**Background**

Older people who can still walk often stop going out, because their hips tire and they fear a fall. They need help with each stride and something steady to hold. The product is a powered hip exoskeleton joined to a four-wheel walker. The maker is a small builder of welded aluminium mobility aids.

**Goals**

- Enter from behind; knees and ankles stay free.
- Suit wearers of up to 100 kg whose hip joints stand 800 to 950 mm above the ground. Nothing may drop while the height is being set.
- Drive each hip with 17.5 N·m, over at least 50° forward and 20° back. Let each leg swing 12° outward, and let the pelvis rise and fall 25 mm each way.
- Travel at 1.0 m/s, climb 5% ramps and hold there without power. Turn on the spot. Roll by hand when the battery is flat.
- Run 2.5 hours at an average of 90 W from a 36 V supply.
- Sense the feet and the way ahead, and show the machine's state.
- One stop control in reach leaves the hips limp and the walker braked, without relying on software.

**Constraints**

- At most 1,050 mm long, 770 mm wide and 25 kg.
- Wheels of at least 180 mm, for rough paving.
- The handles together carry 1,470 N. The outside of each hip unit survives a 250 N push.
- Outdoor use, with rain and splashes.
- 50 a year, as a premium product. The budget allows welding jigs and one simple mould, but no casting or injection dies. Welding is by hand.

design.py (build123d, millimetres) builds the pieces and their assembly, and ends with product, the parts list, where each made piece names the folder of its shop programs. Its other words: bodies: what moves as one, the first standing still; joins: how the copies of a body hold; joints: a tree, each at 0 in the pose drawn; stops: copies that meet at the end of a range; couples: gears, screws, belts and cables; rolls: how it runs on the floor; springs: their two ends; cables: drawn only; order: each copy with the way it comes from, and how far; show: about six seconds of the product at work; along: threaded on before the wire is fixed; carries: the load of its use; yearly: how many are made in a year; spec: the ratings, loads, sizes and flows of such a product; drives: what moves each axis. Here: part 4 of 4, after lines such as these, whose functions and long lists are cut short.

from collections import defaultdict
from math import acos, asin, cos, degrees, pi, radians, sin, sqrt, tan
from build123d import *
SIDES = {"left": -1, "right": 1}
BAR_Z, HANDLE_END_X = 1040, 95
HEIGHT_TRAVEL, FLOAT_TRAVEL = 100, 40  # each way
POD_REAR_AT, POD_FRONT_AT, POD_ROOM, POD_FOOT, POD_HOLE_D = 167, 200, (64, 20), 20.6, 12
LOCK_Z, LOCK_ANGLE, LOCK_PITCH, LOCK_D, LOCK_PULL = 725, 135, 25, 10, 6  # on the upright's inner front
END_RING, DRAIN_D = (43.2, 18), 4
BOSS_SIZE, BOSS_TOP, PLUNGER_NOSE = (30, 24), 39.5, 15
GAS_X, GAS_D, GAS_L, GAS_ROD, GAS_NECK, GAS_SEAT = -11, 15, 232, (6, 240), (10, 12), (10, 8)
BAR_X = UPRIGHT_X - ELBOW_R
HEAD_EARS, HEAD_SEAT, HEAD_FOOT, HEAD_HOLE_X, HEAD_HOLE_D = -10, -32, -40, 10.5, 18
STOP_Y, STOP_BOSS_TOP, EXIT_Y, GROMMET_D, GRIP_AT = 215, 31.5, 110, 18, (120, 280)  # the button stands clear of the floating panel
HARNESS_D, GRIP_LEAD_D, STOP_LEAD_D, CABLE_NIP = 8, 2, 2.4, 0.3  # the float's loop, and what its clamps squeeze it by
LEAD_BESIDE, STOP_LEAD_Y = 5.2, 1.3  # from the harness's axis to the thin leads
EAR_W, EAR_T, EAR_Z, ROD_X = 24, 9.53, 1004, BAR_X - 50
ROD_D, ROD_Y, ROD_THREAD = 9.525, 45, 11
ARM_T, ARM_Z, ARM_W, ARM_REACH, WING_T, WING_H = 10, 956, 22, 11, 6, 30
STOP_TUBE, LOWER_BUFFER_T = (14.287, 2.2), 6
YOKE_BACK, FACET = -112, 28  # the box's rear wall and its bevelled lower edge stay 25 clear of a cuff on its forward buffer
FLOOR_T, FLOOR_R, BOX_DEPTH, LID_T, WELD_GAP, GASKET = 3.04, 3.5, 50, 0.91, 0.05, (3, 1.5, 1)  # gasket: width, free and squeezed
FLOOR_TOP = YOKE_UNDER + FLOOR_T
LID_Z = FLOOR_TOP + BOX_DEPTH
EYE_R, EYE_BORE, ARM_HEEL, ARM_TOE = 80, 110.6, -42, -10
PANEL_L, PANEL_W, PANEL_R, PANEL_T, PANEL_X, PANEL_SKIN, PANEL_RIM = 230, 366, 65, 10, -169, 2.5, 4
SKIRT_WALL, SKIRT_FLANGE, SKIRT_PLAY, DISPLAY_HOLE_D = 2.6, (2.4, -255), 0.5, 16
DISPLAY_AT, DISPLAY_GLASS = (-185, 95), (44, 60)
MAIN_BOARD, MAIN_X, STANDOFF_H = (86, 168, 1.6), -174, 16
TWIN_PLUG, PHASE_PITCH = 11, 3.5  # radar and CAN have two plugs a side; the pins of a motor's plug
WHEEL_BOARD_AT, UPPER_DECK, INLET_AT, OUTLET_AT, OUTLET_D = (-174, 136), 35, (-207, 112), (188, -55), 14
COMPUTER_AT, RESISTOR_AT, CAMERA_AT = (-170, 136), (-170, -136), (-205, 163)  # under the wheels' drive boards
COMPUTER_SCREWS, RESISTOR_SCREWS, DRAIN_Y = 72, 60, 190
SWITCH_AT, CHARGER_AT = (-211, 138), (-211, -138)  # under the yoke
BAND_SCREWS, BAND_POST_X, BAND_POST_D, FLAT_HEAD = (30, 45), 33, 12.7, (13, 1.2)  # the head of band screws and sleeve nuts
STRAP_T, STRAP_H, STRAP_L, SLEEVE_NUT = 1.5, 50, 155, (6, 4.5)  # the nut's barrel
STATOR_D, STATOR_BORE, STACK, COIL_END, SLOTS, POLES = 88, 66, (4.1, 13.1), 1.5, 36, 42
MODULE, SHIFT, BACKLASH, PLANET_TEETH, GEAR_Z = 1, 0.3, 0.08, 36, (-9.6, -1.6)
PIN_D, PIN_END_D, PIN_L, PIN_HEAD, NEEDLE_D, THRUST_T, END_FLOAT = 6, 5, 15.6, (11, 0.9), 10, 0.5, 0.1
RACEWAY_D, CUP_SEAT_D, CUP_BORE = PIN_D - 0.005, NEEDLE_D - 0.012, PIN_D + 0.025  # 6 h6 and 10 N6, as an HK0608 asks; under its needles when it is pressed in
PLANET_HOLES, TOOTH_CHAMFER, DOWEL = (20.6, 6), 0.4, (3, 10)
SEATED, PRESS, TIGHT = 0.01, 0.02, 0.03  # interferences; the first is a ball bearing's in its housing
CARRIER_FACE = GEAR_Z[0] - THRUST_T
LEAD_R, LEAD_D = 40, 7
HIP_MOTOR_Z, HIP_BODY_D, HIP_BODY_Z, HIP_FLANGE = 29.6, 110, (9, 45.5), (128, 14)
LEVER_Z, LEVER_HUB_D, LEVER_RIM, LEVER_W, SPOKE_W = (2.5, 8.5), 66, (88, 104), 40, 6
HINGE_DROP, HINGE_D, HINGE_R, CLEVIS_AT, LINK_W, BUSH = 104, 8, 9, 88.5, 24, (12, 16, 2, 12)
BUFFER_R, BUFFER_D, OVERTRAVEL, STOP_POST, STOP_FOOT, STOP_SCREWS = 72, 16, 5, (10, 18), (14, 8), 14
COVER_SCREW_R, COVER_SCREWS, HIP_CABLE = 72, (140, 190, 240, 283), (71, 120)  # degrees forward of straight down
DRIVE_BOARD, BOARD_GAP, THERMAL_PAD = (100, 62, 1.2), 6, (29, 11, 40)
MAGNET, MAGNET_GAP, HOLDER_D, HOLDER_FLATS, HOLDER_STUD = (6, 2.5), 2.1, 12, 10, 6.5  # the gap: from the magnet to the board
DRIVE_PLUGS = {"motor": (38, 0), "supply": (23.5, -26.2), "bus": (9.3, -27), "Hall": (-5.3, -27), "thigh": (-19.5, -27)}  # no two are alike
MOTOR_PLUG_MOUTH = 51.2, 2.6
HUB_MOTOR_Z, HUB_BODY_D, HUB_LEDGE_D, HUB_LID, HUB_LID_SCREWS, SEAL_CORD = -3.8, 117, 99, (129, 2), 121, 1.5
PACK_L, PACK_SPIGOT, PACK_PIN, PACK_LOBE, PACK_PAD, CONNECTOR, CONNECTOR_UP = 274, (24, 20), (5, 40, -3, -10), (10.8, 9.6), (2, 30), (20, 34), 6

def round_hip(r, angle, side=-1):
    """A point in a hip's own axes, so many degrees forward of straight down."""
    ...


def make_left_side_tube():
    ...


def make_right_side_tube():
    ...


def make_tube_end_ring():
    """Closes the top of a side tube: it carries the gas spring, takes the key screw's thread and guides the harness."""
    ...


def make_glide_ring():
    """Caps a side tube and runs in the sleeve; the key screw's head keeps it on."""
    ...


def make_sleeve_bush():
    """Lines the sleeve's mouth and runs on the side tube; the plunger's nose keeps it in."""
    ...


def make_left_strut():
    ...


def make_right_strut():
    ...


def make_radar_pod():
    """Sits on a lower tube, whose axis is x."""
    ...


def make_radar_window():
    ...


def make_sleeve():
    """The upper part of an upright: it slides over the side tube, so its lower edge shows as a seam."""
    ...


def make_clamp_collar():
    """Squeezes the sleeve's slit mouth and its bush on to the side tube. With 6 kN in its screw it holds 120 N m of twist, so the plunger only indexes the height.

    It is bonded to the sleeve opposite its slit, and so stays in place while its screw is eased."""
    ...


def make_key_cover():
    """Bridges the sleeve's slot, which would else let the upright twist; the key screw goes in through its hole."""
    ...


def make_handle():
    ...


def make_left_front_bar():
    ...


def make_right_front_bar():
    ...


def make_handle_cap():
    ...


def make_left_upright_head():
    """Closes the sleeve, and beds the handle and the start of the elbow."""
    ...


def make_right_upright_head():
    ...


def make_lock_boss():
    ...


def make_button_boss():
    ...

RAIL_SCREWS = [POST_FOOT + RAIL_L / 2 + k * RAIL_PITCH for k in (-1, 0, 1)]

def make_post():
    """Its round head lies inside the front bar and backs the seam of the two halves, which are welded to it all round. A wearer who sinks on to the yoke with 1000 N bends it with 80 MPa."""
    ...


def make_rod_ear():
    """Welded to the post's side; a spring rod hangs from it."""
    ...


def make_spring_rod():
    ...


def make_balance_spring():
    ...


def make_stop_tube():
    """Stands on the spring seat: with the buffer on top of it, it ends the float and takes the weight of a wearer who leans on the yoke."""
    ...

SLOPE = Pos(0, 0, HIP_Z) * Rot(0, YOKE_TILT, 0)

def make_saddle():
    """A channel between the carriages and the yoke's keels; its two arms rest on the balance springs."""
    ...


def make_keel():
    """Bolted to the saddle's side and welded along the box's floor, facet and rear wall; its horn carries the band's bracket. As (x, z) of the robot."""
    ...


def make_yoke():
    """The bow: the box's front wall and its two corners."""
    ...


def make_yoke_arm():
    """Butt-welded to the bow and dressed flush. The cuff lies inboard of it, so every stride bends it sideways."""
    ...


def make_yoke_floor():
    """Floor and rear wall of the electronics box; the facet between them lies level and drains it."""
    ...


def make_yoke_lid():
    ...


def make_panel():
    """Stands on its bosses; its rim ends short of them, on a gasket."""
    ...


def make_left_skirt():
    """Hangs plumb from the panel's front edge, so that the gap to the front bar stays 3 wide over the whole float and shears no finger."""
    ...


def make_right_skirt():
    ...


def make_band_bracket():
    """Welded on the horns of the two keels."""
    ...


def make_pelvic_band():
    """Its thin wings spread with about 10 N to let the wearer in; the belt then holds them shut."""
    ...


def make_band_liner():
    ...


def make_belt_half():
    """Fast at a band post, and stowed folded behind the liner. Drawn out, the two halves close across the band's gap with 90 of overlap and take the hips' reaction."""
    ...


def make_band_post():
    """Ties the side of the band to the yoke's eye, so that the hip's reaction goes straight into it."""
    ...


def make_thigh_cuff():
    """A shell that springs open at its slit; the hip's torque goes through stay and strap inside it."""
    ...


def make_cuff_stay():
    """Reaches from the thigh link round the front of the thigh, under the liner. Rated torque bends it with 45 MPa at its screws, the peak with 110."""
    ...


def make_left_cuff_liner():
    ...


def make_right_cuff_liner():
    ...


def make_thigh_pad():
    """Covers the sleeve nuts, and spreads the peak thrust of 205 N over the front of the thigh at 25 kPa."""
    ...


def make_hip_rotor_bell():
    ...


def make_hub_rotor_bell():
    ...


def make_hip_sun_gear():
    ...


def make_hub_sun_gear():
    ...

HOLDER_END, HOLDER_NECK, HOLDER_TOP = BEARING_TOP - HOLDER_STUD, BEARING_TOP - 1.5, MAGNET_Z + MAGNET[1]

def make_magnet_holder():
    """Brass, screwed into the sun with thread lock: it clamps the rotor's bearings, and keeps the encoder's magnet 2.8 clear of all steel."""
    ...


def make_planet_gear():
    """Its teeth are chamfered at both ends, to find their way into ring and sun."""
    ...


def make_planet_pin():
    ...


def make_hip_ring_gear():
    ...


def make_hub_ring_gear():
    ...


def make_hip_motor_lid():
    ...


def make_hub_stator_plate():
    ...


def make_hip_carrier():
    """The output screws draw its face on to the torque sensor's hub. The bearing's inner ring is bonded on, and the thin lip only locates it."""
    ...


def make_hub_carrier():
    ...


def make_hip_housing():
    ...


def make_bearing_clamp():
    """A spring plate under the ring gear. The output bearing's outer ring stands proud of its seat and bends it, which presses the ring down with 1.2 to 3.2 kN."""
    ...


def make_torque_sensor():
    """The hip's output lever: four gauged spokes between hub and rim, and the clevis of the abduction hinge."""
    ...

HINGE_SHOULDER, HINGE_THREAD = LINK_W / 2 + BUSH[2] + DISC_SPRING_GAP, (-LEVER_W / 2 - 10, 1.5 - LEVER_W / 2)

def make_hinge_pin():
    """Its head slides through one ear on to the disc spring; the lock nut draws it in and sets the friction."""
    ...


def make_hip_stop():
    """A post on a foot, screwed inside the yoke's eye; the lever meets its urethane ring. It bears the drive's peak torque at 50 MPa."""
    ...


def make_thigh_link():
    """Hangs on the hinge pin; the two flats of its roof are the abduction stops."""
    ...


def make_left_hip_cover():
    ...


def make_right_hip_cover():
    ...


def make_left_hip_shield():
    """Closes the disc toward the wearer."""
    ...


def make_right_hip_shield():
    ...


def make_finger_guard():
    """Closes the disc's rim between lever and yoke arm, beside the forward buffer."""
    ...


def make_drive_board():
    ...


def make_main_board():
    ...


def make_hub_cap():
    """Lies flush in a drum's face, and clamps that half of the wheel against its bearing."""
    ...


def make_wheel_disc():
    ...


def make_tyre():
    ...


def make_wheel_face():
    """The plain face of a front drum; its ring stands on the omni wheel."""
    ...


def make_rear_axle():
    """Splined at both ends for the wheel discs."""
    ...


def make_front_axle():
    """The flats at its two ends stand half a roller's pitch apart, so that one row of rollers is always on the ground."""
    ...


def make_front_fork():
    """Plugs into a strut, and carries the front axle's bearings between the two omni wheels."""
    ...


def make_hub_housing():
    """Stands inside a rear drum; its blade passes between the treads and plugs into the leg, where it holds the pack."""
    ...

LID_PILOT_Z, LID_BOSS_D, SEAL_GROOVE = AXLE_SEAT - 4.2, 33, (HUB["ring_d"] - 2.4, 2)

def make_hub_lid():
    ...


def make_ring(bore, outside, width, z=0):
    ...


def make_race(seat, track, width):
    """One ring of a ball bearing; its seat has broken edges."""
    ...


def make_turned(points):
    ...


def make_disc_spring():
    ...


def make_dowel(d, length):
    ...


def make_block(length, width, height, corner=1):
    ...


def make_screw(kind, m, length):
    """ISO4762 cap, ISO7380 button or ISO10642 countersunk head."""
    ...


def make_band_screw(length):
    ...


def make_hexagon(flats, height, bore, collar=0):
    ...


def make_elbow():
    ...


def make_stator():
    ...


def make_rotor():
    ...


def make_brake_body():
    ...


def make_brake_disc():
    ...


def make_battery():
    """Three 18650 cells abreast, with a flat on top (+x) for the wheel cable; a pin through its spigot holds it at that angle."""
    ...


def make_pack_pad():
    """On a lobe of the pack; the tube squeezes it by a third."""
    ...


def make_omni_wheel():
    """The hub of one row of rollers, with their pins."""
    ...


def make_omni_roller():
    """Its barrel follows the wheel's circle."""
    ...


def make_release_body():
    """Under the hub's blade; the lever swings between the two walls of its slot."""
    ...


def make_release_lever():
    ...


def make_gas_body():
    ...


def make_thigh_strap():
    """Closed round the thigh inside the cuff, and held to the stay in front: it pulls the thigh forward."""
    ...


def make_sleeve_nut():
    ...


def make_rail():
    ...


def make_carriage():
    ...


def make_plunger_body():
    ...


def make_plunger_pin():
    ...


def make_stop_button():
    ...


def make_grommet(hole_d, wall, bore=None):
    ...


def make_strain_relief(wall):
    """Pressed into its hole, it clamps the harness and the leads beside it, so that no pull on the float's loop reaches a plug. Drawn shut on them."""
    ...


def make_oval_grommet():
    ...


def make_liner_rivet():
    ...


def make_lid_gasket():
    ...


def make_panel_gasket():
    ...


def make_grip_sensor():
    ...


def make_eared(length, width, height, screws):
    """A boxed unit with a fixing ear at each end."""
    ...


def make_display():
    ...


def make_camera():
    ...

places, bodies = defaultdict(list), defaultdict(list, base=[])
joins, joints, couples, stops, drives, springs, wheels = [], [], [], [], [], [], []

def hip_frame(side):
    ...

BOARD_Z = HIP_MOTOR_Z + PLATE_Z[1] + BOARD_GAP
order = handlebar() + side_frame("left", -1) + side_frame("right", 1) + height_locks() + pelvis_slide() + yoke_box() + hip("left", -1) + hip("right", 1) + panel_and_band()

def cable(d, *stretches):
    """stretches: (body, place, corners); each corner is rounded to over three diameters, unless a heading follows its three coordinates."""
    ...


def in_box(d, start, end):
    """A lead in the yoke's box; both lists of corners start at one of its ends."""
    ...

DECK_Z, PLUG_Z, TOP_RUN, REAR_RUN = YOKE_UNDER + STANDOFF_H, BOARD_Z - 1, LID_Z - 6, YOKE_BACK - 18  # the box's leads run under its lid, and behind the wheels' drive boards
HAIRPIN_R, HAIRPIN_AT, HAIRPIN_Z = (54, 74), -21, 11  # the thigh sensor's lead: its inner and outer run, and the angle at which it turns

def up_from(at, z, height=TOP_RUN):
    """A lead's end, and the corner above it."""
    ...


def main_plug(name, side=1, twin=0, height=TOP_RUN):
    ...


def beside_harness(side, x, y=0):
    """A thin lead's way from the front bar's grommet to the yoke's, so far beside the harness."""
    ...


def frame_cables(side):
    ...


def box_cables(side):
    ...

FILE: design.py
def hip_cables(name, side):
    disc, lever, top = hip_frame(side), f"{name} hip", DRIVE_BOARD[1] / 2
    outlet, over = ((side * OUTLET_AT[0], OUTLET_AT[1] + z) for z in (-1, 2.8))
    at = lambda r, angle, z: (*round_hip(r, angle, side), z)
    to_plug = lambda key, y, z: [(DRIVE_PLUGS[key][0], y, z), (DRIVE_PLUGS[key][0], top, PLUG_Z)]
    winding, flat = HIP_MOTOR_Z + STACK[1] + COIL_END, LEVER_Z[1] + 0.15
    over_lid = [at(62, 146, 53)] + to_plug("supply", 49, 53) if side < 0 else to_plug("supply", 59, 57)
    (inner, outer), ahead, outward = HAIRPIN_R, Vector(round_hip(1, HAIRPIN_AT + 90, side)), Vector(round_hip(1, HAIRPIN_AT, side))
    apex = Vector(at((inner + outer) / 2, HAIRPIN_AT, HAIRPIN_Z)) - ahead * ((outer - inner) / 2)
    return [
        cable(5, ("pelvis", SLOPE, [*main_plug("hip", side), (REAR_RUN - 4, *outlet), (YOKE_BACK + 48, *outlet)]),
              ("pelvis", disc, [at(HIP_CABLE[0] + 1, HIP_CABLE[1] - 7, 8), at(HIP_CABLE[0], HIP_CABLE[1] + 4, 38)] + over_lid)),
        cable(2, ("pelvis", SLOPE, [*main_plug("CAN", side), (REAR_RUN, *over), (YOKE_BACK + 44, *over)]),
              ("pelvis", disc, [at(HIP_CABLE[0] + 1, HIP_CABLE[1] - 8, 15), at(HIP_CABLE[0], HIP_CABLE[1] - 6, 35), at(58, 128, 51)] + to_plug("bus", 44, 51))),
        *(cable(2.2, ("pelvis", disc, [(-1, LEAD_R + o, winding), (3, LEAD_R + o, 48.3), (46 + o / 2, 38 + o, 48.3), (63 + o, 24 + o / 2, 48.3),
                                       *((x, -k * PHASE_PITCH, BOARD_Z - MOTOR_PLUG_MOUTH[1]) for x in (63 + o, MOTOR_PLUG_MOUTH[0]))])) for k in (-1, 0, 1) for o in [2.2 * k]),
        cable(1.4, ("pelvis", disc, [(-4, LEAD_R + 1, winding)] + to_plug("Hall", LEAD_R + 1, PLUG_Z))),
        # The thigh sensor's lead is a high-flex one: at every stride it rolls in a hairpin round the housing, clear of the rear buffer.
        cable(1.2, (lever, disc, [at(outer, -8, HAIRPIN_Z), (*at(outer, HAIRPIN_AT, HAIRPIN_Z), *-ahead), (*apex, *-outward)]),
              ("pelvis", disc, [(*at(inner, HAIRPIN_AT, HAIRPIN_Z), *ahead)] + [at(inner, a, HAIRPIN_Z) for a in range(0, 101, 20)]
               + [at(HIP_CABLE[0] - 1, HIP_CABLE[1] + 7, HAIRPIN_Z), at(HIP_CABLE[0] - 1, HIP_CABLE[1] + 8, 34), at(58, 138, 44), at(57, 150, PLUG_Z)]
               + to_plug("thigh", 50, PLUG_Z))),
        *(cable(0.2, (lever, disc, [at(41.5, k * 45, flat), at(48, k * 45, flat), at(48, k * 15, flat), at(66, k * 5, flat)])) for k in (-1, 1)),
    ]


def unit_cables():
    def behind(at, half, y, height=TOP_RUN):
        """From the rear side of a unit under a drive board."""
        return [(at[0] + half, at[1] + y, FLOOR_TOP + 11), *up_from((REAR_RUN - 8, at[1] + y), FLOOR_TOP + 11, height)]

    display, low = up_from(DISPLAY_AT, LID_Z + LID_T + PANEL_T - PANEL_SKIN - 5), FLOOR_TOP + 25
    return [
        *(cable(STOP_LEAD_D, ("handlebar", Pos(BAR_X, STOP_Y + 3 * k, BAR_Z), [(0, 0, STOP_BOSS_TOP - 22), (LEAD_BESIDE, 0, STOP_LEAD_Y * k - 8)]), *beside_harness(1, LEAD_BESIDE, -STOP_LEAD_Y * k),
                ("pelvis", SLOPE * Pos(STOP_LEAD_Y * k, 0), main_plug("stop")[::-1])) for k in (-1, 1)),
        *(cable(1.4, ("pelvis", SLOPE * Pos(x, 0), up_from(SWITCH_AT, FLOOR_TOP + 13.3) + main_plug("switch")[::-1])) for x in (-1, 1)),
        in_box(3, up_from(CHARGER_AT, FLOOR_TOP + 10), main_plug("charger")),
        in_box(3, behind(RESISTOR_AT, 8, -20), main_plug("resistor")), in_box(3, behind(COMPUTER_AT, 16, 20), main_plug("computer")),
        in_box(3, up_from(CAMERA_AT, FLOOR_TOP + 12, low), up_from((COMPUTER_AT[0], COMPUTER_AT[1] + 20), FLOOR_TOP + 14, low)),
        in_box(2, display, behind(COMPUTER_AT, 16, 28)),
    ]


# Rails:   36 V (42 V full) from two packs, 8 A each, each through a 10 A fuse and an ideal diode on the main board, so that neither can feed the other
#          charged at 42 V 1.5 A through the socket, a 3 A fuse and a diode to each pack; the controller reads each pack's voltage
#          36 V drive rail, held to 16 A by the controller, behind the main board's transistor switch, its switched precharge and the stop relay; each branch has its own fuse:
#          hips and wheels 7.5 A, brakes 0.5 A, brake chopper 4 A, which takes all that the motors give back; the main switch's leads hang behind 100 k
#          12 V 1 A for stop circuit and chopper gate, 5 V 3 A for computer, camera, display and radars, 3.3 V 0.5 A for the logic, all from the main board
#          each drive board makes its own 12 V and 3.3 V
# Hip motor (8.4 A rated, 20 A peak)    its drive board, by three 2.2 mm wires in one keyed MR30 plug (15 A, 30 A peak); that board's supply by the 5 mm hip cable of four cores, its CAN by a 2 mm lead beside it
# Hip encoder                         on the drive board, over the rotor's magnet; Hall sensors and thermistor by the 1.4 mm lead
# Thigh sensor and strain gauges      I2C of the hip's drive board, by the 1.2 mm lead and two flat foils
# Wheel motor (4 A rated, 11 A peak)  its drive board in the yoke, by the 5.5 mm wheel cable, the 8 mm harness and three 2 mm wires in an MR30 plug; Hall sensors likewise
# Wheel brake (0.14 A)                brake output of the main board, by the wheel cable and the harness; without power it closes, until the lever under the leg frees it by a Bowden cable
# Freewheel switches                  in series with the stop relay's coil, by a 2.5 mm lead, the wheel cable, the harness and the brake's plug: no drive runs while a lever is thrown
# Radars                              UARTs of the main board, by the harness and two 3 mm leads from its leg connector
# Grip sensors                        analogue inputs of the main board, each by a 2 mm lead of its own
# Stop button                         two channels, each by a twin lead beside the right harness: each contact alone opens the drive rail and the brakes' coils
# Camera, display                     the computer, which has a UART to the main board
# The harness is made on a bench and drawn in from the leg's mouth with its small plugs ahead, staggered; all grommets are split, and go in after it; those at both ends of the float's loop clamp it.
cables = [one for name, side in SIDES.items() for one in frame_cables(side) + box_cables(side) + hip_cables(name, side)] + unit_cables()


def copies(piece, shape):
    return [place * shape for place in places[piece]]


if __name__ == "__main__":
    assembly = Compound(children=[
        *copies("Left side tube", make_left_side_tube()),  # Left side tube
        *copies("Right side tube", make_right_side_tube()),  # Right side tube
        *copies("Left strut", make_left_strut()),  # Left strut
        *copies("Right strut", make_right_strut()),  # Right strut
        *copies("Sleeve", make_sleeve()),  # Sleeve
        *copies("Handle", make_handle()),  # Handle
        *copies("Left front bar", make_left_front_bar()),  # Left front bar
        *copies("Right front bar", make_right_front_bar()),  # Right front bar
        *copies("Left upright head", make_left_upright_head()),  # Left upright head
        *copies("Right upright head", make_right_upright_head()),  # Right upright head
        *copies("Lock boss", make_lock_boss()),  # Lock boss
        *copies("Button boss", make_button_boss()),  # Button boss
        *copies("Key cover", make_key_cover()),  # Key cover
        *copies("Handle cap", make_handle_cap()),  # Handle cap
        *copies("Wheel disc", make_wheel_disc()),  # Wheel disc
        *copies("Hub cap", make_hub_cap()),  # Hub cap
        *copies("Yoke", make_yoke()),  # Yoke
        *copies("Yoke arm", make_yoke_arm()),  # Yoke arm
        *copies("Yoke floor", make_yoke_floor()),  # Yoke floor
        *copies("Keel", make_keel()),  # Keel
        *copies("Yoke lid", make_yoke_lid()),  # Yoke lid
        *copies("Band bracket", make_band_bracket()),  # Band bracket
        *copies("Cuff stay", make_cuff_stay()),  # Cuff stay
        *copies("Tube end ring", make_tube_end_ring()),  # Tube end ring
        *copies("Clamp collar", make_clamp_collar()),  # Clamp collar
        *copies("Post", make_post()),  # Post
        *copies("Rod ear", make_rod_ear()),  # Rod ear
        *copies("Saddle", make_saddle()),  # Saddle
        *copies("Hip housing", make_hip_housing()),  # Hip housing
        *copies("Hip motor lid", make_hip_motor_lid()),  # Hip motor lid
        *copies("Hip rotor bell", make_hip_rotor_bell()),  # Hip rotor bell
        *copies("Hub housing", make_hub_housing()),  # Hub housing
        *copies("Hub lid", make_hub_lid()),  # Hub lid
        *copies("Hub stator plate", make_hub_stator_plate()),  # Hub stator plate
        *copies("Hub rotor bell", make_hub_rotor_bell()),  # Hub rotor bell
        *copies("Front fork", make_front_fork()),  # Front fork
        *copies("Hip stop", make_hip_stop()),  # Hip stop
        *copies("Band post", make_band_post()),  # Band post
        *copies("Stop tube", make_stop_tube()),  # Stop tube
        *copies("Torque sensor", make_torque_sensor()),  # Torque sensor
        *copies("Thigh link", make_thigh_link()),  # Thigh link
        *copies("Hip carrier", make_hip_carrier()),  # Hip carrier
        *copies("Hub carrier", make_hub_carrier()),  # Hub carrier
        *copies("Hip sun gear", make_hip_sun_gear()),  # Hip sun gear
        *copies("Hub sun gear", make_hub_sun_gear()),  # Hub sun gear
        *copies("Planet gear", make_planet_gear()),  # Planet gear
        *copies("Planet pin", make_planet_pin()),  # Planet pin
        *copies("Hip ring gear", make_hip_ring_gear()),  # Hip ring gear
        *copies("Hub ring gear", make_hub_ring_gear()),  # Hub ring gear
        *copies("Rear axle", make_rear_axle()),  # Rear axle
        *copies("Front axle", make_front_axle()),  # Front axle
        *copies("Spring rod", make_spring_rod()),  # Spring rod
        *copies("Hinge pin", make_hinge_pin()),  # Hinge pin
        *copies("Magnet holder", make_magnet_holder()),  # Magnet holder
        *copies("Bearing clamp", make_bearing_clamp()),  # Bearing clamp
        *copies("Balance spring", make_balance_spring()),  # Balance spring
        *copies("Glide ring", make_glide_ring()),  # Glide ring
        *copies("Sleeve bush", make_sleeve_bush()),  # Sleeve bush
        *copies("Radar pod", make_radar_pod()),  # Radar pod
        *copies("Left hip cover", make_left_hip_cover()),  # Left hip cover
        *copies("Right hip cover", make_right_hip_cover()),  # Right hip cover
        *copies("Left hip shield", make_left_hip_shield()),  # Left hip shield
        *copies("Right hip shield", make_right_hip_shield()),  # Right hip shield
        *copies("Wheel face", make_wheel_face()),  # Wheel face
        *copies("Left skirt", make_left_skirt()),  # Left skirt
        *copies("Right skirt", make_right_skirt()),  # Right skirt
        *copies("Finger guard", make_finger_guard()),  # Finger guard
        *copies("Panel", make_panel()),  # Panel
        *copies("Pelvic band", make_pelvic_band()),  # Pelvic band
        *copies("Thigh cuff", make_thigh_cuff()),  # Thigh cuff
        *copies("Band liner", make_band_liner()),  # Band liner
        *copies("Left cuff liner", make_left_cuff_liner()),  # Left cuff liner
        *copies("Right cuff liner", make_right_cuff_liner()),  # Right cuff liner
        *copies("Thigh pad", make_thigh_pad()),  # Thigh pad
        *copies("Tyre", make_tyre()),  # Tyre
        *copies("Radar window", make_radar_window()),  # Radar window
        *copies("Drive board", make_drive_board()),  # Drive board
        *copies("Main board", make_main_board()),  # Main board
        *copies("Disc spring", make_disc_spring()),  # Disc spring

        *copies("Hinge nut", make_hexagon(10, 5.2, 6, 1.8)),  # Hinge nut
        *copies("Hinge washer", make_ring(6.4, 12, 1.6)),  # Hinge washer
        *copies("Clocking dowel", make_dowel(*DOWEL)),  # Clocking dowel
        *copies("Pack pin", make_dowel(*PACK_PIN[:2])),  # Pack pin
        *copies("Leg connector", make_turned([(0, 0), (CONNECTOR[0] / 2, 0), (CONNECTOR[0] / 2, CONNECTOR[1], 2), (0, CONNECTOR[1])])),  # Leg connector
        *copies("Liner rivet", make_liner_rivet()),  # Liner rivet
        *copies("Sleeve nut", make_sleeve_nut()),  # Sleeve nut
        *copies("Thigh strap", make_thigh_strap()),  # Thigh strap
        *copies("Belt half", make_belt_half()),  # Belt half
        *copies("Lid gasket", make_lid_gasket()),  # Lid gasket
        *copies("Panel gasket", make_panel_gasket()),  # Panel gasket
        *copies("Cover gasket", make_ring(2 * (EYE_R - GASKET[0]), 2 * EYE_R, GASKET[1])),  # Cover gasket
        *copies("Spring seat", make_ring(6.6, 22, 2)),  # Spring seat
        *copies("Heat-set insert", make_ring(3, 4, 4, -4)),  # Heat-set insert
        *copies("Board standoff", make_ring(3, 4.2, STANDOFF_H)),  # Board standoff
        *copies("Band nut", make_turned([(2, -0.9), (2.7, -0.9), (2.7, 0), (3.95, 0), (3.95, 2), (2, 2)])),  # Band nut
        *copies("Board spacer", make_ring(3.2, 5, BOARD_GAP)),  # Board spacer
        *copies("Lid pillar", make_hexagon(7, BOX_DEPTH, 4)),  # Lid pillar
        *copies("Deck pillar", make_hexagon(5.5, UPPER_DECK, 3)),  # Deck pillar
        *copies("Encoder magnet", make_turned([(0, 0), (MAGNET[0] / 2, 0, 0.2), (MAGNET[0] / 2, MAGNET[1], 0.2), (0, MAGNET[1])])),  # Encoder magnet
        *copies("Thrust washer", make_ring(PIN_D + 0.1, 12, THRUST_T, CARRIER_FACE)),  # Thrust washer
        *copies("Needle cup", make_ring(CUP_BORE, NEEDLE_D, GEAR_Z[1] - GEAR_Z[0], GEAR_Z[0])),  # Needle cup
        *copies("Hinge bush", make_turned([(HINGE_D / 2 + 0.04, BUSH[2] - BUSH[3]), ((BUSH[0] + TIGHT) / 2, BUSH[2] - BUSH[3], 0.3), ((BUSH[0] + TIGHT) / 2, 0), (BUSH[1] / 2, 0), (BUSH[1] / 2, BUSH[2]), (HINGE_D / 2 + 0.04, BUSH[2])])),  # Hinge bush
        *copies("Hub lid seal", Torus((SEAL_GROOVE[0] + SEAL_CORD) / 2, SEAL_CORD / 2)),  # Hub lid seal
        *copies("Hip rotor bearing inner ring", make_race(10, 12.9, 5)),  # Hip rotor bearing inner ring
        *copies("Hip rotor bearing outer ring", make_race(19, 13.4, 5)),  # Hip rotor bearing outer ring
        *copies("Hub rotor bearing inner ring", make_race(20, 22.6, 4)),  # Hub rotor bearing inner ring
        *copies("Hub rotor bearing outer ring", make_race(27, 23.1, 4)),  # Hub rotor bearing outer ring
        *copies("Axle bearing inner ring", make_race(12, 17.1, 8)),  # Axle bearing inner ring
        *copies("Axle bearing outer ring", make_race(28, 17.6, 8)),  # Axle bearing outer ring
        *copies("Output bearing inner ring", make_turned([(30, 0, 0.3), (33.3, 0), (33.3, 2.5), (34.8, 4), (33.3, 5.5), (33.3, 8), (30, 8, 0.3)])),  # Output bearing inner ring
        *copies("Output bearing outer ring", make_turned([(33.36, 0), (38, 0, 0.3), (38, 8, 0.3), (33.36, 8), (33.36, 5.5), (34.86, 4), (33.36, 2.5)])),  # Output bearing outer ring
        *copies("Motor stator", make_stator()),  # Motor stator
        *copies("Motor rotor", make_rotor()),  # Motor rotor
        *copies("Brake body", make_brake_body()),  # Brake body
        *copies("Brake disc", make_brake_disc()),  # Brake disc
        *copies("Release body", make_release_body()),  # Release body
        *copies("Release lever", make_release_lever()),  # Release lever
        *copies("Battery pack", make_battery()),  # Battery pack
        *copies("Pack pad", make_pack_pad()),  # Pack pad
        *copies("Omni wheel", make_omni_wheel()),  # Omni wheel
        *copies("Omni roller", make_omni_roller()),  # Omni roller
        *copies("Corner elbow", make_elbow()),  # Corner elbow
        *copies("Rail", make_rail()),  # Rail
        *copies("Carriage", make_carriage()),  # Carriage
        *copies("Plunger body", make_plunger_body()),  # Plunger body
        *copies("Plunger pin", make_plunger_pin()),  # Plunger pin
        *copies("Gas spring body", make_gas_body()),  # Gas spring body
        *copies("Gas spring rod", make_dowel(*GAS_ROD)),  # Gas spring rod
        *copies("Rod seat", make_ring(GAS_ROD[0] - 0.3, GAS_SEAT[0] + 0.3, GAS_SEAT[1])),  # Rod seat
        *copies("Upper float buffer", make_ring(ROD_D + 0.4, 18, EAR_Z - ARM_Z - FLOAT_TRAVEL)),  # Upper float buffer
        *copies("Lower float buffer", make_ring(9.2, 14, LOWER_BUFFER_T)),  # Lower float buffer
        *copies("Flexion buffer", make_ring(STOP_POST[0] - 0.4, BUFFER_D, STOP_POST[1] - STOP_FOOT[1])),  # Flexion buffer
        *copies("Bar grommet", make_strain_relief(3.3)),  # Bar grommet
        *copies("Head grommet", make_grommet(HEAD_HOLE_D, 18.4)),  # Head grommet
        *copies("Floor grommet", make_strain_relief(FLOOR_T)),  # Floor grommet
        *copies("Wall grommet", make_grommet(OUTLET_D, FLOOR_T)),  # Wall grommet
        *copies("Lid grommet", make_grommet(DISPLAY_HOLE_D, LID_T)),  # Lid grommet
        *copies("Radar grommet", make_grommet(POD_HOLE_D, 2.9)),  # Radar grommet
        *copies("Eye grommet", make_oval_grommet()),  # Eye grommet
        *copies("Cable seal", make_ring(5.5, 8.6, 4)),  # Cable seal
        *copies("Stop button", make_stop_button()),  # Stop button
        *copies("Main switch", make_turned([(0, -16.3), (4, -16.3), (4, -8), (5, -8), (5, 0), (6.5, 0), (6.5, 2), (4, 2), (4, 4, 0.5), (0, 4)])),  # Main switch
        *copies("Charging socket", make_turned([(0, -13), (3.25, -13), (3.25, -8), (4, -8), (4, 0), (5, 0), (5, 2), (2.85, 2), (2.85, -7), (1, -7), (1, 1), (0, 1)])),  # Charging socket
        *copies("Grip sensor", make_grip_sensor()),  # Grip sensor
        *copies("Radar module", make_block(44, 16, 4)),  # Radar module
        *copies("Strain gauge", make_block(6, 4, 0.2, 0.5)),  # Strain gauge
        *copies("Thigh sensor", make_block(20, 16, 4)),  # Thigh sensor
        *copies("Thermal pad", make_block(*THERMAL_PAD[1:], BOARD_GAP)),  # Thermal pad
        *copies("Computer", make_eared(64, 32, 14, COMPUTER_SCREWS)),  # Computer
        *copies("Brake resistor", make_eared(50, 16, 15, RESISTOR_SCREWS)),  # Brake resistor
        *copies("Camera", make_camera()),  # Camera
        *copies("Display", make_display()),  # Display
        *copies("Motor lid screw, thread lock", make_screw("ISO4762", 3, 8)),  # Motor lid screw, thread lock
        *copies("Cap screw M3x25, thread lock", make_screw("ISO4762", 3, 25)),  # Cap screw M3x25, thread lock
        *copies("Cap screw M3x30", make_screw("ISO4762", 3, 30)),  # Cap screw M3x30
        *copies("Cap screw M4x16, thread lock", make_screw("ISO4762", 4, 16)),  # Cap screw M4x16, thread lock
        *copies("Cap screw M5x40, thread lock", make_screw("ISO4762", 5, 40)),  # Cap screw M5x40, thread lock
        *copies("Cap screw M6x25", make_screw("ISO4762", 6, 25)),  # Cap screw M6x25
        *copies("Button screw M3x5", make_screw("ISO7380", 3, 5)),  # Button screw M3x5
        *copies("Button screw M3x8, thread lock", make_screw("ISO7380", 3, 8)),  # Button screw M3x8, thread lock
        *copies("Button screw M3x10, thread lock", make_screw("ISO7380", 3, 10)),  # Button screw M3x10, thread lock
        *copies("Button screw M3x14", make_screw("ISO7380", 3, 14)),  # Button screw M3x14
        *copies("Button screw M4x10, thread lock", make_screw("ISO7380", 4, 10)),  # Button screw M4x10, thread lock
        *copies("Button screw M5x10, thread lock", make_screw("ISO7380", 5, 10)),  # Button screw M5x10, thread lock
        *copies("Button screw M5x16, thread lock", make_screw("ISO7380", 5, 16)),  # Button screw M5x16, thread lock
        *copies("Button screw M6x12, thread lock", make_screw("ISO7380", 6, 12)),  # Button screw M6x12, thread lock
        *copies("Button screw M6x16, thread lock", make_screw("ISO7380", 6, 16)),  # Button screw M6x16, thread lock
        *copies("Countersunk screw M3x16", make_screw("ISO10642", 3, 16)),  # Countersunk screw M3x16
        *copies("Countersunk screw M3x35", make_screw("ISO10642", 3, 35)),  # Countersunk screw M3x35
        *copies("Window screw", make_screw("ISO10642", 3, 20)),  # Window screw
        *copies("Band screw, thread lock", make_band_screw(8)),  # Band screw, thread lock
        *copies("Stay screw, thread lock", make_screw("ISO10642", 4, 8)),  # Stay screw, thread lock
        *copies("Cuff screw, thread lock", make_screw("ISO10642", 4, 8)),  # Cuff screw, thread lock
        *copies("Key screw, thread lock", make_screw("ISO4762", 4, 6)),  # Key screw, thread lock
        *copies("Output screw, thread lock", make_screw("ISO10642", 5, 16)),  # Output screw, thread lock
        *copies("Axle screw, thread lock", make_screw("ISO10642", 6, 16)),  # Axle screw, thread lock
    ])


def made(material, finish, *names, **more):
    return {name: {"folder": name.lower().replace(" ", "_"), "material": material, "finish": finish, **more} for name in names}


def bought(name, **more):
    return {"bought": name, **more}


def thread(male, d, pitch, start, end):
    return {"male": male, "d": d, "pitch": pitch, "from": start, "to": end}


ALUMINIUM, SHEET, BEARING_STEEL = "aluminium 6061-T6", "aluminium 5052-H32", "bearing steel 100Cr6"
WHITE, WHITE_PLASTIC, GREY_PLASTIC, ANODISED = "#e6e6e6 paint", "#e6e6e6 plastic", "#d2d2d5 plastic", "aluminium"
MOTOR = "frameless brushless outrunner motor 96 x 14, 36 slots 42 poles, 36 V 300 W, 2.3 N m rated, 5.3 N m peak, Hall sensor encoder and thermistor"
BRAKE = "spring-applied brake 2 N m, 36 V 5 W, with hand release by cable"
RELEASE = "latching freewheel lever with detent, sealed Bowden cable and normally closed cut-off microswitch 12 V 1 A"
OMNI = "single-row omni wheel 200 x 24 with 12 polyurethane rollers, bore 12 with two flats, 80 kg"
GAS_SPRING = "gas spring 15/6, 75 N, stroke 210, threaded neck"
STRAIN_RELIEF = "split nylon snap-in strain-relief bushing for an 18 mm hole in 3 mm, cable clamp 100 N"
FOAM_TAPE = "closed-cell EPDM foam tape 3 x 1.5, self-adhesive"
GUIDE = "profile rail guide size 15 (EGR15T rail, two EGW15SB carriages)"
PLUNGER = "index plunger M16 x 1.5, pin 10, spring-loaded, without rest position"
CROSSED_ROLLER = "CRBS608UU sealed crossed roller bearing 60 x 76 x 8, each ring in one piece"

pieces = {
    **made(ALUMINIUM, WHITE, "Left side tube", "Right side tube", "Left strut", "Right strut", "Sleeve", "Handle", "Left front bar", "Right front bar",
           "Left upright head", "Right upright head", "Lock boss", "Button boss", "Key cover", "Handle cap", "Post", "Clamp collar", "Wheel disc", "Hub cap"),
    **made(SHEET, WHITE, "Yoke", "Yoke arm", "Yoke floor", "Keel", "Yoke lid", "Band bracket", "Rod ear"),
    **made(ALUMINIUM, ANODISED, "Tube end ring", "Saddle", "Hip housing", "Hip motor lid", "Hip rotor bell", "Hub housing", "Hub lid",
           "Hub stator plate", "Hub rotor bell", "Front fork", "Hip stop", "Band post", "Stop tube"),
    **made("aluminium 7075-T6", ANODISED, "Torque sensor", "Thigh link", "Cuff stay", "Hip carrier", "Hub carrier", "Spring rod"),
    **made("case-hardening steel 16MnCr5", "steel", "Hip sun gear", "Hub sun gear", "Planet gear", "Planet pin"),
    **made("alloy steel 42CrMo4", "blackened steel", "Hip ring gear", "Hub ring gear"),
    **made("alloy steel 42CrMo4", "nickel", "Rear axle", "Front axle"),
    **made("stainless steel 303", "stainless steel", "Hinge pin"),
    **made("stainless spring steel 301", "stainless steel", "Bearing clamp", flexible=True),
    **made("brass C360", "brass", "Magnet holder"),
    **made("spring steel", "zinc steel", "Balance spring"),
    **made("acetal (POM)", WHITE_PLASTIC, "Glide ring", "Sleeve bush"),
    **made("ASA", WHITE_PLASTIC, "Radar pod", "Left hip cover", "Right hip cover", "Left hip shield", "Right hip shield", "Wheel face", "Finger guard", "Panel"),
    **made("PA12", WHITE_PLASTIC, "Left skirt", "Right skirt"),
    **made("PP", GREY_PLASTIC, "Pelvic band", flexible=True),
    **made("PP", GREY_PLASTIC, "Thigh cuff"),
    **made("foam", "#d6d6d8 fabric", "Band liner", "Left cuff liner", "Right cuff liner", "Thigh pad"),
    **made("rubber EPDM", "#e4e4e4 rubber", "Tyre"),
    **made("ABS", "black plastic", "Radar window"),
    **made("FR4", "green", "Drive board", "Main board"),
    "Disc spring": bought("DIN 2093 disc spring 16 x 8.2 x 0.8, 750 N at 0.27", material="spring steel", finish="zinc steel", grams=0.9, flexible=True),
    "Hinge nut": bought("ISO7040 M6"),
    "Hinge washer": bought("ISO7089 M6"),
    "Clocking dowel": bought("ISO2338 3x10"),
    "Pack pin": bought("ISO2338 5x40"),
    "Leg connector": bought("sealed in-line connector pair 20 x 34, keyed, 5 contacts of 15 A and 16 of 2 A", material="PA6", finish="black plastic", grams=16),
    "Liner rivet": bought("nylon push-in rivet clip 4 x 11, split barb", material="PA6", finish=GREY_PLASTIC, grams=0.2, flexible=True),
    "Sleeve nut": bought("flat-head sleeve nut M4, barrel 6 x 4.5, head 13", material="brass C360", finish="nickel", grams=1.8, threads=[thread(False, 4, 0.7, (0, 0, -SLEEVE_NUT[1]), (0, 0, FLAT_HEAD[1]))]),
    "Thigh strap": bought("hook-and-loop cinch strap 50 x 750 with ring and four eyelets", material="fabric", finish="#d6d6d8 fabric", grams=25),
    "Belt half": bought("back-to-back hook-and-loop strap 50 x 320 with one eyelet", material="fabric", finish="#d6d6d8 fabric", grams=10),
    "Lid gasket": bought(FOAM_TAPE, material="foam", finish="#c8c8c8 rubber", grams=1),
    "Panel gasket": bought(FOAM_TAPE, material="foam", finish="#c8c8c8 rubber", grams=1),
    "Cover gasket": bought(FOAM_TAPE, material="foam", finish="#c8c8c8 rubber", grams=0.5),
    "Spring seat": bought("ISO7094 M6 large washer, A2", material="stainless steel 304", grams=5),
    "Heat-set insert": bought("INSERT M3x4"),
    "Board standoff": bought("STANDOFF M3x16"),
    "Band nut": bought("CLINCH M4"),
    "Board spacer": bought("round spacer 3.2 x 5 x 6, aluminium", material=ALUMINIUM, grams=0.2),
    "Lid pillar": bought("hexagon spacer M4 x 50, female both ends, aluminium", material=ALUMINIUM, grams=4, threads=[thread(False, 4, 0.7, (0, 0, 0), (0, 0, BOX_DEPTH))]),
    "Deck pillar": bought("hexagon spacer M3 x 35, female both ends, aluminium", material=ALUMINIUM, grams=1.9, threads=[thread(False, 3, 0.5, (0, 0, 0), (0, 0, UPPER_DECK))]),
    "Encoder magnet": bought("NdFeB encoder magnet 6 x 2.5, N35SH, magnetised across its diameter", material="mild steel S235", finish="nickel", grams=0.53),
    "Thrust washer": bought("bronze thrust washer 6 x 12 x 0.5", material="phosphor bronze", grams=0.4),
    "Needle cup": bought("HK0608 drawn cup needle roller bearing 6 x 10 x 8", material=BEARING_STEEL, grams=2.1),
    "Hinge bush": bought("flanged sintered bronze bush ISO 2795 8 x 12 x 12, oil-filled", material="phosphor bronze", grams=6),
    "Hub lid seal": bought("ORING 109.6x1.5"),
    "Hip rotor bearing inner ring": bought("BEARING 6800"),
    "Hip rotor bearing outer ring": bought("BEARING 6800"),
    "Hub rotor bearing inner ring": bought("6704-2RS ball bearing 20 x 27 x 4", material=BEARING_STEEL, grams=2.4),
    "Hub rotor bearing outer ring": bought("6704-2RS ball bearing 20 x 27 x 4", material=BEARING_STEEL, grams=3.5),
    "Axle bearing inner ring": bought("BEARING 6001"),
    "Axle bearing outer ring": bought("BEARING 6001"),
    "Output bearing inner ring": bought(CROSSED_ROLLER, material=BEARING_STEEL, grams=42),
    "Output bearing outer ring": bought(CROSSED_ROLLER, material=BEARING_STEEL, grams=48),
    "Motor stator": bought(MOTOR, material="copper", finish="copper", grams=175),
    "Motor rotor": bought(MOTOR, material="mild steel S235", finish="blackened steel", grams=97),
    "Brake body": bought(BRAKE, material="mild steel S235", finish="zinc steel", grams=250),
    "Brake disc": bought(BRAKE, material="mild steel S235", finish="blackened steel", grams=25),
    "Release body": bought(RELEASE, material=ALUMINIUM, finish=ANODISED, grams=18),
    "Release lever": bought(RELEASE, material=ALUMINIUM, finish=WHITE, grams=9),
    "Battery pack": bought("lithium-ion stick battery 36 V 3.5 Ah (126 Wh), 10S 18650, with protection board, thermistor and 10 A fuse", material="PVC", finish="#2a5db0 plastic", grams=560),
    "Pack pad": bought("closed-cell EPDM foam pad 30 x 10 x 2, self-adhesive", material="foam", finish="black rubber", grams=0.1),
    "Omni wheel": bought(OMNI, material="PA6-GF30", finish=WHITE_PLASTIC, grams=220),
    "Omni roller": bought(OMNI, material="TPU", finish="#e4e4e4 rubber", grams=16),
    "Corner elbow": bought("flush-weld handrail elbow 90 degrees, 50.8 x 1.65, 25.4 inside radius, aluminium", material="aluminium 6063-T6", finish=WHITE, grams=55),
    "Rail": bought(GUIDE, material=BEARING_STEEL, grams=235, threads=[thread(False, 5, 0.8, (0, 0, z), (7.5, 0, z)) for z in RAIL_SCREWS]),
    "Carriage": bought(GUIDE, material=BEARING_STEEL, grams=120),
    "Plunger body": bought(PLUNGER, material="stainless steel 303", grams=34, threads=[thread(True, 16, 1.5, (0, 0, BOSS_TOP), (0, 0, BOSS_TOP - PLUNGER_NOSE))]),
    "Plunger pin": bought(PLUNGER, material="stainless steel 303", finish="#c8c8c8 plastic", grams=26),
    "Gas spring body": bought(GAS_SPRING, material="mild steel S235", finish="black paint", grams=85, threads=[thread(True, GAS_NECK[0], 1, (0, 0, -END_RING[1]), (0, 0, GAS_NECK[1] - END_RING[1]))]),
    "Gas spring rod": bought(GAS_SPRING, material="steel C45", finish="chrome", grams=53),
    "Rod seat": bought("rubber bush 6 x 10 x 8", material="rubber EPDM", finish="black rubber", grams=0.5),
    "Upper float buffer": bought("polyurethane buffer ring 18 x 10 x 8", material="TPU", finish="dark grey rubber", grams=1.7),
    "Lower float buffer": bought("polyurethane buffer ring 14 x 9.2 x 6", material="TPU", finish="dark grey rubber", grams=0.6),
    "Flexion buffer": bought("polyurethane buffer ring 16 x 9.6 x 10, 90 Shore A", material="TPU", finish="black rubber", grams=1.5),
    "Bar grommet": bought(STRAIN_RELIEF, material="PA6", finish="#c8c8c8 plastic", grams=1.5),
    "Head grommet": bought("split rubber sleeve grommet 18 x 14, 18 long", material="rubber EPDM", finish="#c8c8c8 rubber", grams=2),
    "Floor grommet": bought(STRAIN_RELIEF, material="PA6", finish="#c8c8c8 plastic", grams=1.5),
    "Wall grommet": bought("split rubber grommet 14 x 10 for 3 mm", material="rubber EPDM", finish="#c8c8c8 rubber", grams=0.7),
    "Lid grommet": bought("split sealing grommet 16 for 1 mm sheet", material="rubber EPDM", finish="#c8c8c8 rubber", grams=0.6),
    "Radar grommet": bought("split rubber grommet 12 x 8 for 3 mm", material="rubber EPDM", finish="#c8c8c8 rubber", grams=0.5),
    "Eye grommet": bought("split oval sealing grommet 25 x 9 for 10 mm", material="rubber EPDM", finish="#c8c8c8 rubber", grams=0.6),
    "Cable seal": bought("rubber cable sealing insert for an 8 mm bore and a 5.5 mm cable", material="rubber EPDM", finish="black rubber", grams=0.4),
    "Stop button": bought("emergency stop button 16 mm, latching, 2 normally closed contacts, 48 V 2 A", material="PA6", finish="#c0281e plastic", grams=22, threads=[thread(True, 16, 1, (0, 0, 0), (0, 0, -10))]),
    "Main switch": bought("latching push switch M10 x 0.75, 48 V 0.2 A", material="stainless steel 303", grams=5, threads=[thread(True, 10, 0.75, (0, 0, 0), (0, 0, -8))]),
    "Charging socket": bought("JACK 5.5x2.1"),
    "Grip sensor": bought("force-sensing resistor strip 160 x 13, self-adhesive, 3.3 V", material="PET", finish=WHITE_PLASTIC, grams=1.5),
    "Radar module": bought("24 GHz radar sensor module 44 x 16, 5 V 0.4 W, UART", material="FR4", finish="#1d4f91 plastic", grams=4),
    "Strain gauge": bought("foil strain gauge half bridge 350 ohm", material="PET", finish="#c9862b plastic", grams=0.01),
    "Thigh sensor": bought("inertial sensor module with bridge amplifier, 3.3 V 0.05 W, I2C", material="FR4", finish="black plastic", grams=3),
    "Thermal pad": bought("thermal gap pad 11 x 40 x 6, 3 W/mK", material="silicone", finish="#7fa6c9 rubber", grams=6),
    "Computer": bought("single-board computer in a finned case, 5 V 3 W, for camera and display", material=ALUMINIUM, finish="black paint", grams=45),
    "Brake resistor": bought("aluminium-housed brake resistor 15 ohm 50 W", material=ALUMINIUM, finish="#c9a227 paint", grams=32),
    "Camera": bought("USB camera 5 V 0.8 W with M12 lens barrel", material="ABS", finish="black plastic", grams=14, threads=[thread(True, 12, 0.5, (0, 0, 0), (0, 0, -6))]),
    "Display": bought("2.8 inch display with cover glass, 5 V 0.6 W", material="glass", finish="#30343a plastic", grams=38),
    "Motor lid screw, thread lock": bought("ISO4762 M3x8"),
    "Cap screw M3x25, thread lock": bought("ISO4762 M3x25"),
    "Cap screw M3x30": bought("ISO4762 M3x30"),
    "Cap screw M4x16, thread lock": bought("ISO4762 M4x16"),
    "Cap screw M5x40, thread lock": bought("ISO4762 M5x40"),
    "Cap screw M6x25": bought("ISO4762 M6x25"),
    "Button screw M3x5": bought("ISO7380 M3x5"),
    "Button screw M3x8, thread lock": bought("ISO7380 M3x8"),
    "Button screw M3x10, thread lock": bought("ISO7380 M3x10"),
    "Button screw M3x14": bought("ISO7380 M3x14"),
    "Button screw M4x10, thread lock": bought("ISO7380 M4x10"),
    "Button screw M5x10, thread lock": bought("ISO7380 M5x10"),
    "Button screw M5x16, thread lock": bought("ISO7380 M5x16"),
    "Button screw M6x12, thread lock": bought("ISO7380 M6x12"),
    "Button screw M6x16, thread lock": bought("ISO7380 M6x16"),
    "Countersunk screw M3x16": bought("ISO10642 M3x16"),
    "Countersunk screw M3x35": bought("ISO10642 M3x35"),
    "Window screw": bought("ISO10642 M3x20", finish="blackened steel"),
    "Band screw, thread lock": bought("flat-head connector screw M4 x 8, head 13, hexagon socket", material="stainless steel 304", grams=1.9, threads=[thread(True, 4, 0.7, (0, 0, 0), (0, 0, -8))]),
    "Stay screw, thread lock": bought("ISO10642 M4x8"),
    "Cuff screw, thread lock": bought("ISO10642 M4x8", finish="#d2d2d5 paint"),
    "Key screw, thread lock": bought("ISO4762 M4x6"),
    "Output screw, thread lock": bought("ISO10642 M5x16"),
    "Axle screw, thread lock": bought("ISO10642 M6x16", finish=WHITE),
}
pieces["Spring rod"]["threads"] = [thread(True, 6, 1, (0, 0, 2), (0, 0, ROD_THREAD))]
pieces["Magnet holder"]["threads"] = [thread(True, 5, 0.8, (0, 0, HOLDER_NECK), (0, 0, HOLDER_END))]
pieces["Hinge pin"]["threads"] = [thread(True, 6, 1, (0, 0, HINGE_THREAD[1] - 2), (0, 0, HINGE_THREAD[0]))]


def stride(left, right, roll, rise, seconds=0.7):
    return {"move": {"left hip": left, "right hip": right, "roll": roll, "pelvis float": rise}, "seconds": seconds}


product = {
    "name": "Powered hip exoskeleton with four-wheel walker",
    "yearly": 50,
    "pieces": pieces,
    "bodies": bodies,
    "joins": joins,
    "joints": joints,
    "stops": stops,
    "couples": couples,
    "springs": springs,
    "drives": drives,
    "rolls": {"along": [-1, 0, 0], "wheels": wheels},
    "cables": cables,
    "order": order,
    "show": [
        {"move": {"left clamp": 360, "right clamp": 360, "left lock": LOCK_PULL, "right lock": LOCK_PULL}, "seconds": 0.3},
        {"move": {"height": 2 * LOCK_PITCH}, "seconds": 0.7},
        {"move": {"left clamp": 0, "right clamp": 0, "left lock": 0, "right lock": 0}, "seconds": 0.3},
        stride(32, -18, 250, -15), stride(5, 10, 450, 15, 0.5), stride(-18, 32, 700, -15), stride(10, 5, 900, 15, 0.5), stride(55, -12, 1100, -10, 0.9),
        {"move": {"left abduction": 12}, "seconds": 0.5},
        {"move": {"left hip": 0, "right hip": 0, "left abduction": 0, "pelvis float": 0}, "seconds": 0.8},
    ],
    "carries": [{"on": ["Handle-1", "Handle-2"], "newtons": 1470}],
    "spec": {"grams": 19500, "size": [930, 692, 1085], "volts": 36, "watts": 90, "run_hours": 2.5, "use": "outdoor",
             "loads": [{"joint": "left hip", "newton_metres": 17.5}, {"on": "Left hip cover-1", "newtons": 250}]},
}
